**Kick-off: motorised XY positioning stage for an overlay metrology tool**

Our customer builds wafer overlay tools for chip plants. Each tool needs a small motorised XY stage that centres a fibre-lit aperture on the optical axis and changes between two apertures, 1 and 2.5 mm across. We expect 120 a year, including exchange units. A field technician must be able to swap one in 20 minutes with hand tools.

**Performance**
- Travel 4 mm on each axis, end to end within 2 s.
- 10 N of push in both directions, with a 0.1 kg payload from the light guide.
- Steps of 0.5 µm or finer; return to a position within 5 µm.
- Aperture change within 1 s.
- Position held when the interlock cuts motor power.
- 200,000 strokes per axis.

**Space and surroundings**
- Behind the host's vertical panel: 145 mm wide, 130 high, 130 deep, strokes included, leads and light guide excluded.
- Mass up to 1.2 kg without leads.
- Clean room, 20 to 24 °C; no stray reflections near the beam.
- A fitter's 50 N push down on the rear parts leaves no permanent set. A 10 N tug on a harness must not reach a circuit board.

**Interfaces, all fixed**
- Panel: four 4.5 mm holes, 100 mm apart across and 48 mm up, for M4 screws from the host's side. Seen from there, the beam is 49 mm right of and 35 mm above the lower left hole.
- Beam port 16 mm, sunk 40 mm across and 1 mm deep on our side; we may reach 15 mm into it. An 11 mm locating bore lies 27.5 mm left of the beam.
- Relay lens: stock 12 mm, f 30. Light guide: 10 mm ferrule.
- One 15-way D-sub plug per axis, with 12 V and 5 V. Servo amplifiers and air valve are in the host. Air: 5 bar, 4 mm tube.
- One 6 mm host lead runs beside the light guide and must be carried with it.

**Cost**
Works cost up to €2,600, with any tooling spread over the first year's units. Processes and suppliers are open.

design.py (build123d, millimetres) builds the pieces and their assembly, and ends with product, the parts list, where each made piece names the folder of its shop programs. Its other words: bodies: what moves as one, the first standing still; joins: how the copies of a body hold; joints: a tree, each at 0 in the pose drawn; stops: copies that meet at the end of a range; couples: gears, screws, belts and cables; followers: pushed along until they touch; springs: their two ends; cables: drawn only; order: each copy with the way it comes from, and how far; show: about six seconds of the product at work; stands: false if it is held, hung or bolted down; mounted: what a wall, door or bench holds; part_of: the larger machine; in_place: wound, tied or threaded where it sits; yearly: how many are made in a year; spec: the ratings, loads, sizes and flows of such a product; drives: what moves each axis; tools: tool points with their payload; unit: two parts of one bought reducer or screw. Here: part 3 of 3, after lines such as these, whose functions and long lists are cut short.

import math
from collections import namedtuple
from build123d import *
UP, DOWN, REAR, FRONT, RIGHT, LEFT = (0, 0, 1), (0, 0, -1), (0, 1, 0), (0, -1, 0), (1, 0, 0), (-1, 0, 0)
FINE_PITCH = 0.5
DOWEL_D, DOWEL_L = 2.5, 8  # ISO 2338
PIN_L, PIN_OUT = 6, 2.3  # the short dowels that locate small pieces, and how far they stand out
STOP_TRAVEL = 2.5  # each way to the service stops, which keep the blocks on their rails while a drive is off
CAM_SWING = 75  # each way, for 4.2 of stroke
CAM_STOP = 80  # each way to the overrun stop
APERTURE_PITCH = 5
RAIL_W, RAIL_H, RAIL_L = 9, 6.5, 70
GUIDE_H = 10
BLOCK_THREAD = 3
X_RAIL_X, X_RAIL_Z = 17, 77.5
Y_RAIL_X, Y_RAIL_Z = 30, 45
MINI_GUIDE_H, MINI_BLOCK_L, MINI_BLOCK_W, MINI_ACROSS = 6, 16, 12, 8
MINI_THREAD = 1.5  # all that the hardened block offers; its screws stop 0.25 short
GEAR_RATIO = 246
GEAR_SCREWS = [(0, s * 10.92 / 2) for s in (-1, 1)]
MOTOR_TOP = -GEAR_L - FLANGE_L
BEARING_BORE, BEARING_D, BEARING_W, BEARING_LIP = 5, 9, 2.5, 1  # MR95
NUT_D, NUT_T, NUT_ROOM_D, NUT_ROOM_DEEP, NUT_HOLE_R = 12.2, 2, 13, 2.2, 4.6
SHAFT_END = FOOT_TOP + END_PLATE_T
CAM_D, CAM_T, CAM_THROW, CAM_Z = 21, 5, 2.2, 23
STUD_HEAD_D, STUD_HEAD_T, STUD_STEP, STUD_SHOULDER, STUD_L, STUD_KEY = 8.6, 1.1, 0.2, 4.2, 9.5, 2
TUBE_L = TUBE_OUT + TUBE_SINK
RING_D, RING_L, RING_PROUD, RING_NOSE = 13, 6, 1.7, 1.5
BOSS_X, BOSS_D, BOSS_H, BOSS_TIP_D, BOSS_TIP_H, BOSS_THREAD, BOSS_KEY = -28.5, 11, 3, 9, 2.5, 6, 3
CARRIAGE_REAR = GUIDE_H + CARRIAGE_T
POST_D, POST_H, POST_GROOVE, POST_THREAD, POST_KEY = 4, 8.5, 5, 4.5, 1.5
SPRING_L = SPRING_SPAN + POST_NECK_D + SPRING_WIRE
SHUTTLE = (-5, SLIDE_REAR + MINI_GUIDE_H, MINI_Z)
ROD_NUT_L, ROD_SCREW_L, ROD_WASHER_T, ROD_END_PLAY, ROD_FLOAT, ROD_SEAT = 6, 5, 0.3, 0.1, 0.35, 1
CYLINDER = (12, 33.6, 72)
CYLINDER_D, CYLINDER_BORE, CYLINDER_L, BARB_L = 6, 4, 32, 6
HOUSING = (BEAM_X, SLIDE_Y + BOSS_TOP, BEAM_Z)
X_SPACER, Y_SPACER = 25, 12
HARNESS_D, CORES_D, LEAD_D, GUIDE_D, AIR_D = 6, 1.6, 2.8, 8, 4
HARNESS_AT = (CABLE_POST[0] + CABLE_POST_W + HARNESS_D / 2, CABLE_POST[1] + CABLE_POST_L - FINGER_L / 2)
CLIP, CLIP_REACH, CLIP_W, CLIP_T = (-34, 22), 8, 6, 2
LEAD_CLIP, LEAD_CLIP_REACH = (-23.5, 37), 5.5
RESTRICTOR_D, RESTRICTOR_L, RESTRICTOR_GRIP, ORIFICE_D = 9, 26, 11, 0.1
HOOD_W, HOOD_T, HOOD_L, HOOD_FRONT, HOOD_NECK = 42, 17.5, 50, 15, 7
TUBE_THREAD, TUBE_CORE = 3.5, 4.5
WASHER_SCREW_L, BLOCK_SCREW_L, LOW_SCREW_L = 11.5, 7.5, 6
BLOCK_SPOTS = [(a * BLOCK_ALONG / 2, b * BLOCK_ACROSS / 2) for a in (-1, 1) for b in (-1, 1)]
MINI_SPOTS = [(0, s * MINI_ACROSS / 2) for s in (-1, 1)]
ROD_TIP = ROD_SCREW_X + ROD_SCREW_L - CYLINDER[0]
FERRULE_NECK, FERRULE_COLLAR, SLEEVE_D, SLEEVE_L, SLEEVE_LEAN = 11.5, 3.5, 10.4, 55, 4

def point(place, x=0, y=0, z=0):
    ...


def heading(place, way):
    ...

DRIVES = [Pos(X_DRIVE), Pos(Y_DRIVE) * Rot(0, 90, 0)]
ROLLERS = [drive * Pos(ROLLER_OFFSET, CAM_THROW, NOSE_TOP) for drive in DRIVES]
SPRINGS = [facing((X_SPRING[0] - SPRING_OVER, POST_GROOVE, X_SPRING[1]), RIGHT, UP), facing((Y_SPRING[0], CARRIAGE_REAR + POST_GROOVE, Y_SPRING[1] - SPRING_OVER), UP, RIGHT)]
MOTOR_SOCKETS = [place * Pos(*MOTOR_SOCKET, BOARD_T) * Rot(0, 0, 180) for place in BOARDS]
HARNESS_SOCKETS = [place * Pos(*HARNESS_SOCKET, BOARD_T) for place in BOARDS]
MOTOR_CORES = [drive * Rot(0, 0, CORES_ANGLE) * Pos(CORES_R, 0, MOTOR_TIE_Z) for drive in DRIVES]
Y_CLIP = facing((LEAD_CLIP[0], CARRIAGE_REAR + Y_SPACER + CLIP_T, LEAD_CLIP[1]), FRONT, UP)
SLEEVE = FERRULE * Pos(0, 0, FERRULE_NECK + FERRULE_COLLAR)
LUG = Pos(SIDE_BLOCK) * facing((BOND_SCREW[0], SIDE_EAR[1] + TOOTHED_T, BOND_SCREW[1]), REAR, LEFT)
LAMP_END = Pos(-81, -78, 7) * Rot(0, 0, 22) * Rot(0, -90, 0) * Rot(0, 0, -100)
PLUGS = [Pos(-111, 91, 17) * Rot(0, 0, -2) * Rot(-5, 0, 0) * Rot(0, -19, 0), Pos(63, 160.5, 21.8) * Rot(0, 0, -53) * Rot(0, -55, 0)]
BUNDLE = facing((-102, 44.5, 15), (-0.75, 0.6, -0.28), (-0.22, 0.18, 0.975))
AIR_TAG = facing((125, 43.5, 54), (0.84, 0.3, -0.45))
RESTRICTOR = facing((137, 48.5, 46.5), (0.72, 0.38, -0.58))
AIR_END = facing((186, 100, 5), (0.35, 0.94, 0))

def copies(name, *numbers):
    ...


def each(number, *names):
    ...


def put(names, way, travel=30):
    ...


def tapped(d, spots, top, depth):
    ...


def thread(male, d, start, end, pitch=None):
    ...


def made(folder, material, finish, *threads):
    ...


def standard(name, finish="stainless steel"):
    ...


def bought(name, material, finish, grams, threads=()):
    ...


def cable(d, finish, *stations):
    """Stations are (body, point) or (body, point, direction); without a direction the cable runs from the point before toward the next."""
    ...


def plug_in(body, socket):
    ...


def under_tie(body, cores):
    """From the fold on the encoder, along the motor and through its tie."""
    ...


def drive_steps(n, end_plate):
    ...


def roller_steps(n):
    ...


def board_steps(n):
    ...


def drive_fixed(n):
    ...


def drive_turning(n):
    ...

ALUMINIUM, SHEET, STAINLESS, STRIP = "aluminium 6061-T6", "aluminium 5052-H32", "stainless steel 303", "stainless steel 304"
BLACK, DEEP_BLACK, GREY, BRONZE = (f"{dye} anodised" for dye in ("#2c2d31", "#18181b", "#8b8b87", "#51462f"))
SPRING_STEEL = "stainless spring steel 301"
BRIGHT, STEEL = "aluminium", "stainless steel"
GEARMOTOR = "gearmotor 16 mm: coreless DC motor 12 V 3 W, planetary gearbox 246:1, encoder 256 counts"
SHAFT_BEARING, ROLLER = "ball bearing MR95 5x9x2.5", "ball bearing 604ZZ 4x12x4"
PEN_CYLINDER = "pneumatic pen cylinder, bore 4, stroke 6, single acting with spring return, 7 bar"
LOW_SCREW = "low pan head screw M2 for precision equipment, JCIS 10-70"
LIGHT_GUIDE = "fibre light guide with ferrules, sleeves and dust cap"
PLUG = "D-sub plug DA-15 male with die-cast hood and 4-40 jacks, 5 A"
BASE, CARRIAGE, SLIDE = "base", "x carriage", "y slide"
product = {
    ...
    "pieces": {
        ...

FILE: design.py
        "Optical tube": made("optical_tube", ALUMINIUM, DEEP_BLACK, thread(False, RING_D, TUBE_L, TUBE_L - TUBE_THREAD, FINE_PITCH)),
        "Lens ring": made("lens_ring", ALUMINIUM, DEEP_BLACK, thread(True, RING_D, RING_NOSE, RING_L, FINE_PITCH)),
        "Locating boss": made("locating_boss", STAINLESS, STEEL, thread(True, 4, 0, -BOSS_THREAD)),
        "Left stop": made("left_stop", ALUMINIUM, GREY),
        "Right stop": made("right_stop", ALUMINIUM, BRIGHT),
        "Spring post": made("spring_post", STAINLESS, STEEL, thread(True, 3, 0, -POST_THREAD)),
        "Return spring": made("return_spring", SPRING_STEEL, STEEL),
        "Motor plate": made("motor_plate", ALUMINIUM, BLACK),
        "Drive bracket": made("drive_bracket", ALUMINIUM, BLACK),
        "X end plate": made("end_plate", ALUMINIUM, BLACK),
        "Y end plate": made("end_plate", ALUMINIUM, BRONZE),
        "Cam": made("cam", "stainless steel 420", STEEL),
        "Cam shaft": made("cam_shaft", STAINLESS, STEEL, thread(True, BEARING_BORE, SHAFT_END, SHAFT_END - NUT_T, FINE_PITCH)),
        "Ring nut": made("ring_nut", STAINLESS, STEEL, thread(False, BEARING_BORE, NUT_T, 0, FINE_PITCH)),
        "Roller stud": made("roller_stud", STAINLESS, STEEL, thread(True, 3, -STUD_SHOULDER, -STUD_L)),
        "X carriage": made("x_carriage", ALUMINIUM, BLACK),
        "Cable post": made("cable_post", ALUMINIUM, BRIGHT),
        "Sensor board": made("sensor_board", "FR4", "#4a3524 plastic"),
        "Home flag": made("home_flag", STRIP, STEEL),
        "Y slide": made("y_slide", ALUMINIUM, BLACK),
        "Roller arm": made("roller_arm", ALUMINIUM, BLACK),
        "Shuttle": made("shuttle", ALUMINIUM, BLACK),
        "Aperture foil": made("aperture_foil", STRIP, "blackened steel"),
        "Foil clamp": made("foil_clamp", STRIP, "blackened steel"),
        "Push angle": made("push_angle", ALUMINIUM, BLACK),
        "Cylinder clamp": made("cylinder_clamp", ALUMINIUM, BLACK),
        "Optical housing": made("optical_housing", ALUMINIUM, BRIGHT),
        "Side block": made("side_block", ALUMINIUM, BLACK),
        "Rear bracket": made("rear_bracket", SHEET, BRIGHT),
        "Rear tab": made("rear_tab", ALUMINIUM, BRONZE),
        "Gearhead": bought(GEARMOTOR, "steel", STEEL, 19, tapped(2, GEAR_SCREWS, 0, 3.2)),
        "Gearhead output": bought(GEARMOTOR, "steel", STEEL, 10),
        "Gearhead flange": bought(GEARMOTOR, "aluminium", "#16307e anodised", 4),
        "Motor stator": bought(GEARMOTOR, "steel", "#232326 plastic", 18),
        "Motor rotor": bought(GEARMOTOR, "copper", "copper", 4),
        "Encoder": bought(GEARMOTOR, "PBT", "#232326 plastic", 3),
        "Shaft bearing inner": bought(SHAFT_BEARING, "stainless steel", STEEL, 0.2),
        "Shaft bearing outer": bought(SHAFT_BEARING, "stainless steel", STEEL, 0.4),
        "Roller inner": bought(ROLLER, "stainless steel", STEEL, 0.6),
        "Roller outer": bought(ROLLER, "stainless steel", STEEL, 1.6),
        "Roller shim": bought("shim washer 4 x 6 x 0.5", "stainless steel", STEEL, 0.06),
        "Guide rail": bought("miniature linear ball guide rail, size 9, 70 long", "stainless steel", STEEL, 26),
        "Guide block": bought("miniature linear ball guide block, size 9, light preload, tapped M3", "stainless steel", STEEL, 16, tapped(3, BLOCK_SPOTS, GUIDE_H, BLOCK_THREAD)),
        "Selector rail": bought("miniature linear ball guide rail, size 5, 25 long", "stainless steel", STEEL, 3),
        "Selector block": bought("miniature linear ball guide block, size 5", "stainless steel", STEEL, 3.5, tapped(2, MINI_SPOTS, MINI_GUIDE_H, MINI_THREAD)),
        "Cylinder body": bought(PEN_CYLINDER, "brass", "#2a356e paint", 3),
        "Cylinder rod": bought(PEN_CYLINDER, "stainless steel", STEEL, 0.7, [thread(True, 2, ROD_TIP, ROD_TIP + 5)]),
        "Rod nut": bought("round sleeve nut M2, 4 x 6", "brass", "#5a4d40 brass", 0.5, [thread(False, 2, 0, ROD_NUT_L)]),
        "Rod washer": standard("ISO7089 M2"),
        "Rod screw": bought(LOW_SCREW, "stainless steel", STEEL, 0.13, [thread(True, 2, 0, -ROD_SCREW_L)]),
        "Air restrictor": bought("in-line air restrictor with screens, fixed orifice 0.1, push-in for 4 mm tube, 7 bar", "PBT", "black plastic", 2),
        "Air coupling": bought("push-in air coupling for 4 mm tube", "PBT", "black plastic", 3),
        "Relay lens": bought("plano-convex lens 12 mm, f 30", "glass", "clear", 1.1),
        "Light guide ferrule": bought(LIGHT_GUIDE, "stainless steel", STEEL, 24),
        "Light guide sleeve": bought(LIGHT_GUIDE, "PVC", "#232326 plastic", 5),
        "Lamp ferrule": bought(LIGHT_GUIDE, "stainless steel", STEEL, 26),
        "Dust cap": bought(LIGHT_GUIDE, "PVC", "#2a2a34 plastic", 1.5),
        "Plug hood": bought(PLUG, "zinc", "nickel", 36),
        "Plug shell": bought(PLUG, "steel", "zinc steel", 4),
        "Plug pins": bought(PLUG, "brass", "brass", 3),
        "Plug jack": bought(PLUG, "steel", "nickel", 3.5),
        "Home sensor": bought("slotted photo-interrupter, 3 mm gap, 5 V 10 mA", "PC", "black plastic", 0.2),
        "Motor socket": bought("PicoBlade 1.25 side-entry header with plug, 7 ways, 1 A", "PA6", "#e9e4d0 plastic", 0.2),  # of both sockets only the header is soldered; the plug pulls out
        "Harness socket": bought("PicoBlade 1.25 side-entry header with plug, 8 ways, 1 A", "PA6", "#e9e4d0 plastic", 0.2),
        "Long spacer": bought("hexagon standoff M2, male-female, 25 long", "brass", "nickel", 2.8, [thread(True, 2, 0, -3), thread(False, 2, X_SPACER, X_SPACER - 5)]),
        "Short spacer": bought("hexagon standoff M2, male-female, 12 long", "brass", "nickel", 1.3, [thread(True, 2, 0, -3), thread(False, 2, Y_SPACER, Y_SPACER - 5)]),
        "Ring lug": bought("ring terminal for M2.5", "copper", "zinc steel", 0.2),
        "Toothed washer": bought("serrated lock washer DIN 6798 A 2.7", "stainless steel", STEEL, 0.05),
        "Lead clip": bought("nylon P-clip for 2.8 mm cable", "PA6", "black plastic", 0.2),
        "Cable clip": bought("nylon P-clip for 6 mm cable", "PA6", "black plastic", 0.4),
        "Motor tie": bought("cable tie 3 mm, natural", "PA6", "#e4e4dc plastic", 0.3),
        "Post tie": bought("cable tie 2.5 mm, black", "PA6", "black plastic", 0.1),
        "Bundle tie": bought("cable tie 3.5 mm, black", "PA6", "black plastic", 0.3),
        "Red tie": bought("marker tie, red", "PA6", "#a01c2c plastic", 0.1),
        "Cam stop pin": bought("slotted spring pin 2.5 x 8, ISO 8752", "stainless steel", STEEL, 0.2),
        "Dowel": standard(f"ISO2338 {DOWEL_D}x{DOWEL_L}"),
        **dict.fromkeys(["End plate pin", "Clamp pin", "Housing pin", "Foil pin"], standard(f"ISO2338 {DOWEL_D}x{PIN_L}")),
        "Stop pin": standard("ISO2338 5x20"),
        "Washer screw": bought("small-head socket cap screw M3 with captive washers", "stainless steel", STEEL, 1.1, [thread(True, 3, 0, -WASHER_SCREW_L)]),
        "Block screw": bought("small-head socket cap screw M3 with captive spring washer", "stainless steel", STEEL, 0.6, [thread(True, 3, 0, -BLOCK_SCREW_L)]),
        "Foil screw": standard("ISO4762 M1.6x3"),
        "Selector rail screw": bought(LOW_SCREW, "stainless steel", STEEL, 0.15, [thread(True, 2, 0, -LOW_SCREW_L)]),
        "Shuttle screw": standard("ISO4762 M2x4"),
        **dict.fromkeys(["Gearhead screw", "Board screw", "Lead clip screw"], standard("ISO4762 M2x5")),
        **dict.fromkeys(["Cable post screw", "Clamp foot screw"], standard("ISO4762 M2x8")),
        "Clamp screw": standard("ISO4762 M2x20"),
        **dict.fromkeys(["Bonding screw", "Bracket screw"], standard("ISO4762 M2.5x5")),
        **dict.fromkeys(["Cam screw", "Housing screw", "Right stop screw"], standard("ISO4762 M2.5x8")),
        "Arm screw": standard("ISO4762 M2.5x12"),
        **dict.fromkeys(["Rail screw", "X drive screw", "Clip screw", "Tab screw"], standard("ISO4762 M3x8")),
        "Y drive screw": standard("ISO4762 M3x12"),
        "End plate screw": standard("ISO4762 M4x8"),
        "Motor plate screw": standard("ISO7380 M3x10"),
        "Flag screw": standard("ISO7045 M2x5"),
        "Angle screw": standard("ISO7045 M2x5", "blackened steel"),
        "Flush screw": standard("ISO10642 M2x6"),
        "Left stop screw": standard("ISO10642 M2x8"),
        "Hub screw": standard("ISO4026 M3x4"),
        "Ferrule screw": standard("ISO4026 M3x8"),
        "Limit screw": standard("ISO4026 M3x10", "blackened steel"),
    },

    "bodies": {
        BASE: ["Base plate-1"],
        "x cam": drive_turning(1),
        "x rotor": ["Motor rotor-1"],
        CARRIAGE: [*each(1, "X carriage", "Y end plate", "Stop pin", "Cable post", "Cable post screw", "Post tie", "Lead clip", "Lead clip screw", "Home flag", "Roller shim", "Roller inner", "Roller stud"),
                   *each(2, "Guide rail", "Sensor board", "Home sensor", "Motor socket", "Harness socket", "Return spring"), *drive_fixed(2),
                   *copies("Guide block", 1, 2), *copies("Washer screw", 1, 2, 3, 4), *copies("Block screw", 1, 2, 3, 4), *copies("Rail screw", 5, 6, 7, 8), *copies("Dowel", 3, 4, 7, 8),
                   *copies("Spring post", 2, 3), *copies("Y drive screw", 1, 2), *copies("Short spacer", 1, 2, 3), *copies("Board screw", 3, 4), *copies("Flag screw", 1, 2)],
        "x roller": ["Roller outer-1"],
        "y cam": drive_turning(2),
        "y rotor": ["Motor rotor-2"],
        SLIDE: [*each(1, "Y slide", "Roller arm", "Selector rail", "Cylinder clamp", "Clamp foot screw", "Clamp screw", "Cylinder body", "Optical housing", "Side block", "Ring lug",
                      "Toothed washer", "Bonding screw", "Rear bracket", "Rear tab", "Light guide ferrule", "Light guide sleeve", "Ferrule screw"),
                *each(2, "Home flag", "Roller shim", "Roller inner", "Roller stud"), "Spring post-4", *copies("Clamp pin", 1, 2), *copies("Housing pin", 1, 2),
                *copies("Guide block", 3, 4), *copies("Block screw", *range(5, 13)), *copies("Arm screw", 1, 2), *copies("Selector rail screw", 1, 2),
                *copies("Housing screw", 1, 2, 3, 4, 5), *copies("Bracket screw", 1, 2), "Tab screw-1", *copies("Flag screw", 3, 4)],
        "y roller": ["Roller outer-2"],
        "shuttle": [*each(1, "Shuttle", "Selector block", "Aperture foil", "Foil clamp", "Push angle", "Cylinder rod", "Rod nut", "Rod washer", "Rod screw"),
                    *copies("Shuttle screw", 1, 2), *copies("Foil pin", 1, 2), *copies("Foil screw", 1, 2), *copies("Angle screw", 1, 2)],
    },
    # Hub, cam, shuttle and rod screws, ring nuts, lens ring, roller studs and spring posts also get low-outgassing thread locker
    "joins": [
        *[[pin, "Base plate-1", "press"] for pin in copies("Dowel", 1, 2, 5, 6)],
        *[[pin, "X carriage-1", "press"] for pin in [*copies("Dowel", 3, 4, 7, 8), "Stop pin-1"]],
        *[[pin, "Y slide-1", "press"] for pin in copies("Clamp pin", 1, 2) + copies("Housing pin", 1, 2)],
        *[[pin, "Shuttle-1", "press"] for pin in copies("Foil pin", 1, 2)],
        *[[*each(n, "Cam stop pin", "Cam"), "press"] for n in (1, 2)],
        *[[*each(n, "End plate pin", "Drive bracket"), "press"] for n in (1, 2)],
        *[[f"Cam-{n}", f"Cam shaft-{n}", "clamp"] for n in (1, 2)],
        ["Shaft bearing outer-1", "X end plate-1", "press"], ["Shaft bearing outer-2", "Y end plate-1", "press"],
        ["Cylinder clamp-1", "Cylinder body-1", "clamp"],
        *[[part, f"Sensor board-{n}", "solder"] for n in (1, 2) for part in each(n, "Home sensor", "Motor socket", "Harness socket")],
        *[[f"Motor tie-{n}", f"Motor stator-{n}", "tie"] for n in (1, 2)],
        ["Post tie-1", "Cable post-1", "tie"],
    ],
    "joints": [
        {"name": "x cam", "type": "hinge", "on": BASE, "moves": "x cam", "at": point(DRIVES[0], z=CAM_Z), "axis": UP, "range": [-CAM_STOP, CAM_STOP]},
        {"name": "x rotor", "type": "hinge", "on": BASE, "moves": "x rotor", "at": point(DRIVES[0], z=MOTOR_TOP), "axis": UP},
        {"name": "x", "type": "slide", "on": BASE, "moves": CARRIAGE, "at": [X_RAIL_X, RAIL_H, X_RAIL_Z], "axis": RIGHT, "range": [-STOP_TRAVEL, STOP_TRAVEL]},
        {"name": "x roller", "type": "hinge", "on": CARRIAGE, "moves": "x roller", "at": point(ROLLERS[0], z=2), "axis": UP},
        {"name": "y cam", "type": "hinge", "on": CARRIAGE, "moves": "y cam", "at": point(DRIVES[1], z=CAM_Z), "axis": RIGHT, "range": [-CAM_STOP, CAM_STOP]},
        {"name": "y rotor", "type": "hinge", "on": CARRIAGE, "moves": "y rotor", "at": point(DRIVES[1], z=MOTOR_TOP), "axis": RIGHT},
        {"name": "y", "type": "slide", "on": CARRIAGE, "moves": SLIDE, "at": [Y_RAIL_X, CARRIAGE_REAR + RAIL_H, Y_RAIL_Z], "axis": UP, "range": [-STOP_TRAVEL, STOP_TRAVEL]},
        {"name": "y roller", "type": "hinge", "on": SLIDE, "moves": "y roller", "at": point(ROLLERS[1], z=2), "axis": RIGHT},
        {"name": "aperture", "type": "slide", "on": SLIDE, "moves": "shuttle", "at": SHUTTLE, "axis": RIGHT, "range": [0, APERTURE_PITCH]},
    ],
    "stops": [
        *[{"joint": f"{axis} cam", "at": s * CAM_STOP, "between": each(n, "Cam stop pin", "Drive bracket")} for n, axis in ((1, "x"), (2, "y")) for s in (-1, 1)],
        {"joint": "x", "at": -STOP_TRAVEL, "between": ["Guide block-1", "Limit screw-1"]},
        {"joint": "x", "at": STOP_TRAVEL, "between": ["X carriage-1", "Right stop-1"]},
        *[{"joint": "y", "at": s * STOP_TRAVEL, "between": ["Y slide-1", "Stop pin-1"]} for s in (-1, 1)],
        {"joint": "aperture", "at": 0, "between": ["Shuttle-1", "Y slide-1"]},
        {"joint": "aperture", "at": APERTURE_PITCH, "between": ["Shuttle-1", "Cylinder clamp-1"]},
    ],
    "couples": [{"follows": f"{axis} rotor", "drive": f"{axis} cam", "ratio": GEAR_RATIO, "between": each(n, "Motor rotor", "Gearhead output"), "unit": True} for n, axis in ((1, "x"), (2, "y"))],
    "followers": [{"joint": "x", "between": ["Roller outer-1", "Cam-1"], "toward": -1}, {"joint": "y", "between": ["Roller outer-2", "Cam-2"], "toward": 1}],
    "springs": [
        {"copy": "Return spring-1", "from": [BASE, point(SPRINGS[0])], "to": [CARRIAGE, point(SPRINGS[0], z=SPRING_L)]},
        {"copy": "Return spring-2", "from": [SLIDE, point(SPRINGS[1])], "to": [CARRIAGE, point(SPRINGS[1], z=SPRING_L)]},
    ],
    "drives": [
        {"joint": "x cam", "by": ["Motor stator-1", "Motor rotor-1"], "rated": 0.1, "peak": 0.3, "speed": 120},
        {"joint": "y cam", "by": ["Motor stator-2", "Motor rotor-2"], "rated": 0.1, "peak": 0.3, "speed": 120},
        {"joint": "aperture", "by": ["Cylinder body-1", "Cylinder rod-1"], "rated": 1, "peak": 4, "speed": 50},  # air holds the rod out, as drawn, with 4 N; its spring draws it in with 1 N
    ],
    "tools": [{"on": "Optical housing-1", "at": HOUSING, "payload_kg": 0.1}],
    # Rails, all from the host, through one DA-15 plug for each axis; the host fuses them, and its interlock cuts the motor rail and vents the air.
    #   12 V, 0.15 A peak: servo amplifier - plug - harness - board J1.8, J1.7 - J2.1, J2.2 - motor lead - motor
    #     The amplifier's current limit, 0.15 A, is the gearhead's 0.3 N m; 0.06 A is its 0.1 N m. A following error cuts the drive.
    #     The flag shades the sensor over one half of the stroke, so a home search knows its way; it runs at quarter speed.
    #   5 V, 30 mA: host logic - plug - harness - J1.6, J1.5 - home sensor, and J2.3, J2.4 - motor lead - encoder
    #   Encoder A and B: motor lead - J2.5, J2.6 - J1.4, J1.3 - harness - the host's counter.  Home: J1.2 - harness - the host's input
    #   Shields: hood - harness braid - J1.1 - J2.7 - motor lead's braid, and the board's plated holes - standoffs - bare threads in base and carriage.
    #     The Y lead's braid - bonding wire - lug and toothed washer - side block - housing - slide, over faces that are masked in anodising.
    #   Air, 5 bar: the host's 3/2 valve - coupling - restrictor - 100 of tube - pen cylinder.
    #     The orifice meters both ways: about 50 mm/s out and 20 back, so the 12 g shuttle meets its stops with 0.02 mJ.
    "cables": [
        cable(HARNESS_D, "#26262a rubber",  # X harness
              (BASE, (CLIP[0] + 4, HARNESS_D / 2 + 1, CLIP[1] + CLIP_REACH), LEFT), (BASE, (-48, HARNESS_D / 2 + 1, CLIP[1] + CLIP_REACH), LEFT), (BASE, (-82, 26, 24)),
              (BASE, point(BUNDLE, y=-LEAD_D / 2), heading(BUNDLE, UP)), (BASE, (-129, 67, 5)), (BASE, (-154, 92, 3.3)), (BASE, (-195, 170, 3.3)), (BASE, (-215, 235, 3.3)),
              (BASE, (-193, 261, 3.3)), (BASE, (-160, 251, 3.3)), (BASE, (-137, 225, 5)), (BASE, (-116, 186, 10)), (BASE, point(PLUGS[0], y=HOOD_L + HOOD_NECK), heading(PLUGS[0], FRONT)),
              (BASE, point(PLUGS[0], y=HOOD_L), heading(PLUGS[0], FRONT))),
        cable(CORES_D, "#26262a rubber",  # cores of the X harness
              (BASE, (CLIP[0] + 4, HARNESS_D / 2 + 1, CLIP[1] + CLIP_REACH), RIGHT), (BASE, (-24.5, 9.3, 28), (0, 0.94, -0.35)), (BASE, (-29, 16.3, 24.3), (-0.75, 0.55, -0.35)),
              (BASE, (-32.7, 23, 20), (0, 0.93, -0.37)), plug_in(BASE, HARNESS_SOCKETS[0])),
        cable(CORES_D, "#26262a rubber",  # X motor and encoder lead
              *under_tie(BASE, MOTOR_CORES[0]), (BASE, (-56.5, 19.5, 21), (-0.1, 1, 0)), (BASE, (-53, 30, 18)), (BASE, (-38, 37, 12.5)), (BASE, (7.2, 37.5, 12), RIGHT),
              (BASE, (12.7, 32.9, 15), (0, -0.84, 0.55)), plug_in(BASE, MOTOR_SOCKETS[0])),
        cable(HARNESS_D, "#26262a rubber",  # Y harness
              (CARRIAGE, (*HARNESS_AT, 86), UP), (CARRIAGE, (*HARNESS_AT, 98), UP), (CARRIAGE, (30.3, 22.8, 113)), (CARRIAGE, (43.5, 14.7, 119.4), (0.86, -0.5, 0)), (BASE, (59.5, 4, 115.5)),
              (BASE, (77.5, -14.5, 106)), (BASE, (91.5, -34, 96)), (BASE, (109, -59, 80)), (BASE, (155, -85, 30)), (BASE, (200, -20, 3.3), (0.3, 1, 0)), (BASE, (212, 110, 3.3)), (BASE, (200, 200, 3.3)),
              (BASE, (160, 218, 7)), (BASE, (135, 211, 13)), (BASE, point(PLUGS[1], y=HOOD_L + HOOD_NECK), heading(PLUGS[1], FRONT)), (BASE, point(PLUGS[1], y=HOOD_L), heading(PLUGS[1], FRONT))),
        cable(CORES_D, "#26262a rubber",  # cores of the Y harness
              (CARRIAGE, (*HARNESS_AT, 86), DOWN), (CARRIAGE, (23, 31, 80.8), (-0.37, 0.93, 0)), (CARRIAGE, (12, 39.5, 82), LEFT), (CARRIAGE, (-14, 39.5, 86.5), (-1, 0, 0.1)),
              (CARRIAGE, (-25.5, 34.3, 87), (-0.37, -0.93, 0)), plug_in(CARRIAGE, HARNESS_SOCKETS[1])),
        cable(LEAD_D, "#26262a rubber",  # Y motor and encoder lead, with its service loop
              (CARRIAGE, (-27, 42.3, 112.9), (-0.89, 0.44, 0.1)), (CARRIAGE, (-40, 49, 113)), (BASE, (-56, 58, 110)), (BASE, (-71, 63, 104)), (BASE, (-91, 66, 92)), (BASE, (-113, 68, 75)),
              (BASE, (-165, 90, 35)), (BASE, (-192, 150, 12)), (BASE, (-177, 166, 4)), (BASE, (-161, 150, 1.8)), (BASE, (-144, 110, 1.5)), (BASE, (-133, 88, 2)), (BASE, (-119, 67, 8)),
              (BASE, point(BUNDLE, y=HARNESS_D / 2), heading(BUNDLE, DOWN)), (BASE, (-83, 32, 27.5)), (BASE, (-62, 27, 27)), (CARRIAGE, (-38.5, 30.6, 24.5), RIGHT),
              (CARRIAGE, point(Y_CLIP, -CLIP_W / 2, LEAD_CLIP_REACH, LEAD_D / 2 + 1), UP), (CARRIAGE, point(Y_CLIP, CLIP_W / 2, LEAD_CLIP_REACH, LEAD_D / 2 + 1), UP)),
        cable(CORES_D, "#26262a rubber",  # the Y lead's cores, from its clip to the board
              (CARRIAGE, point(Y_CLIP, CLIP_W / 2, LEAD_CLIP_REACH, LEAD_D / 2 + 1), UP), plug_in(CARRIAGE, MOTOR_SOCKETS[1])),
        cable(CORES_D, "#c8283a plastic",  # the Y lead's motor and encoder cores, doubled back under the motor's tie
              *under_tie(CARRIAGE, MOTOR_CORES[1]), (CARRIAGE, (-25.8, 38.9, 112.6), (0, 0.98, 0.2)), (CARRIAGE, (-27.6, 42.5, 112.9), (-0.8, 0.6, 0.1))),
        cable(1.2, "#26262a plastic",  # bonding wire
              (CARRIAGE, (-27, 42.3, 112.9), (0.8, 0.6, 0)), (CARRIAGE, (-22.5, 50, 107)), (SLIDE, (-27, 58, 88)), (SLIDE, point(LUG, 0, 6, 0.4), DOWN)),
        cable(AIR_D, "black plastic",  # air tube
              (SLIDE, (CYLINDER[0] + CYLINDER_L + BARB_L, *CYLINDER[1:]), RIGHT), (SLIDE, (62, *CYLINDER[1:]), RIGHT), (BASE, (102, 37.5, 64)),
              (BASE, point(AIR_TAG), heading(AIR_TAG, UP)), *[(BASE, point(RESTRICTOR, z=z), heading(RESTRICTOR, UP)) for z in (0, RESTRICTOR_GRIP)]),
        cable(AIR_D, "black plastic",  # air tube, from the restrictor to the host's coupling
              *[(BASE, point(RESTRICTOR, z=RESTRICTOR_L - z), heading(RESTRICTOR, UP)) for z in (RESTRICTOR_GRIP, 0)], *[(BASE, point(AIR_END, z=z), heading(AIR_END, UP)) for z in (0, 8)]),
        cable(GUIDE_D, "#9a9fa3 plastic",  # light guide
              (SLIDE, point(SLEEVE, SLEEVE_LEAN, 0, SLEEVE_L), (-0.08, 1, 0)), (BASE, (-9, 184, 42)), (BASE, (-17, 210, 36)), (BASE, (-28, 231, 30)), (BASE, (-110, 290, 8)), (BASE, (-215, 262, 4), (-0.6, -0.8, 0)),
              (BASE, (-235, 100, 4)), (BASE, (-225, -60, 4)), (BASE, (-182, -110, 4)), (BASE, point(LAMP_END, SLEEVE_LEAN, 0, SLEEVE_L), heading(LAMP_END, DOWN))),
    ],
    "order": [
        {"put": ["Base plate-1"]},
        put(copies("Dowel", 1, 2, 5, 6), REAR),
        put("Optical tube-1", FRONT), put(copies("Flush screw", 1, 2, 3), FRONT), put("Relay lens-1", FRONT), put("Lens ring-1", FRONT), put("Locating boss-1", FRONT),
        put("Guide rail-1", REAR), put(copies("Rail screw", 1, 2, 3, 4), REAR), put("Guide block-1", RIGHT, 80), put("Guide block-2", RIGHT, 50),
        put(["Left stop-1", "Right stop-1", "Spring post-1", "Cable clip-1"], REAR),
        put([*copies("Left stop screw", 1, 2), "Right stop screw-1", "Clip screw-1"], REAR, 40), put("Limit screw-1", LEFT, 45),
        {"group": "carriage", "steps": [
            {"put": ["X carriage-1"]},
            put([*copies("Dowel", 3, 4, 7, 8), "Stop pin-1", "Spring post-3", "Cable post-1", *copies("Short spacer", 1, 2, 3)], REAR), put(["Spring post-2", "Cable post screw-1"], FRONT),
            *roller_steps(1), put("Home flag-1", DOWN), put(copies("Flag screw", 1, 2), DOWN)]},
        put("@carriage", REAR, 50), put(copies("Washer screw", 1, 2, 3, 4) + copies("Block screw", 1, 2, 3, 4), REAR),
        {"group": "x drive", "steps": drive_steps(1, "X end plate-1")},
        put("@x drive", REAR, 50), put(copies("X drive screw", 1, 2), FRONT),
        put("Return spring-1", DOWN), put(copies("Long spacer", 1, 2), REAR),
        {"group": "x board", "steps": board_steps(1)}, put("@x board", REAR),
        {"group": "y board", "steps": board_steps(2)}, put("@y board", REAR), put(copies("Board screw", 1, 2, 3, 4), REAR),
        put("Guide rail-2", REAR), put(copies("Rail screw", 5, 6, 7, 8), REAR), put("Guide block-4", DOWN, 80), put("Guide block-3", DOWN, 50),
        {"group": "slide", "steps": [
            {"put": ["Y slide-1"]},
            put(copies("Clamp pin", 1, 2), UP), put(copies("Housing pin", 1, 2), REAR),
            put("Spring post-4", FRONT), put("Selector rail-1", REAR), put(copies("Selector rail screw", 1, 2), REAR), put("Selector block-1", LEFT),
            {"group": "shuttle", "steps": [{"put": ["Shuttle-1"]}, put(copies("Foil pin", 1, 2), REAR)]},
            put("@shuttle", REAR), put(copies("Shuttle screw", 1, 2), REAR), put("Aperture foil-1", REAR), put("Foil clamp-1", REAR), put(copies("Foil screw", 1, 2), REAR),
            put("Cylinder clamp-1", UP), put("Clamp foot screw-1", UP), put(["Cylinder body-1", "Cylinder rod-1"], RIGHT, 60), put("Clamp screw-1", UP),
            put("Rod nut-1", LEFT), put("Rod washer-1", LEFT), put("Push angle-1", LEFT), put("Rod screw-1", LEFT), put(copies("Angle screw", 1, 2), UP)]},
        put("@slide", REAR, 40), put(copies("Block screw", *range(5, 13)), REAR),
        {"group": "roller arm", "steps": [{"put": ["Roller arm-1"]}, *roller_steps(2)]},
        put("@roller arm", REAR), put(copies("Arm screw", 1, 2), REAR),
        {"group": "y drive", "steps": drive_steps(2, "Y end plate-1")},
        put("@y drive", REAR, 50), put(copies("Y drive screw", 1, 2), FRONT, 50), put("Return spring-2", RIGHT),
        {"group": "housing", "steps": [
            {"put": ["Optical housing-1"]},
            put("Side block-1", LEFT), put(copies("Housing screw", 4, 5), LEFT), put("Home flag-2", LEFT), put(copies("Flag screw", 3, 4), LEFT),
            put("Rear bracket-1", RIGHT), put(copies("Bracket screw", 1, 2), RIGHT, 50), put("Rear tab-1", REAR), put("Tab screw-1", FRONT, 55)]},
        put("@housing", REAR, 40), put(copies("Housing screw", 1, 2, 3), REAR, 80), put("Toothed washer-1", REAR, 60), put("Ring lug-1", REAR, 60), put("Bonding screw-1", REAR, 60),
        put(["Light guide ferrule-1", "Light guide sleeve-1"], REAR, 80), put("Ferrule screw-1", DOWN, 45),
        put(["Lamp ferrule-1", "Light guide sleeve-2", "Dust cap-1"], UP),
        *[put([*each(n, "Plug hood", "Plug shell", "Plug pins"), *copies("Plug jack", 2 * n - 1, 2 * n)], UP) for n in (1, 2)],
        put(["Air restrictor-1", "Air coupling-1"], UP),
        # The four plugs go into the ends of the boards; then the leads are clipped and tied
        put("Lead clip-1", REAR, 70), put("Lead clip screw-1", REAR, 70),
        {"put": ["Post tie-1", "Bundle tie-1", "Red tie-1"], "in_place": "tied"},
    ],
    "show": [
        {"move": {"x cam": -CAM_SWING}, "seconds": 0.7}, {"move": {"y cam": -CAM_SWING}, "seconds": 0.7},
        {"move": {"x cam": CAM_SWING}, "seconds": 1.3}, {"move": {"y cam": CAM_SWING}, "seconds": 1.3},
        {"move": {"aperture": APERTURE_PITCH}, "seconds": 0.5}, {"move": {"x cam": 0, "y cam": 0}, "seconds": 1}, {"move": {"aperture": 0}, "seconds": 0.5},
    ],
    "spec": {
        "grams": 1000,
        "volts": 12,
        "work": [{"drive": f"{axis} cam", "by": "motor", "out": axis, "travel": 4, "newtons": 10, "rated": 100} for axis in "xy"],
        "loads": [{"on": part, "newtons": 50, "way": DOWN} for part in ("Rear tab-1", "Rear bracket-1", "Optical housing-1")],  # a fitter's push
    },
}
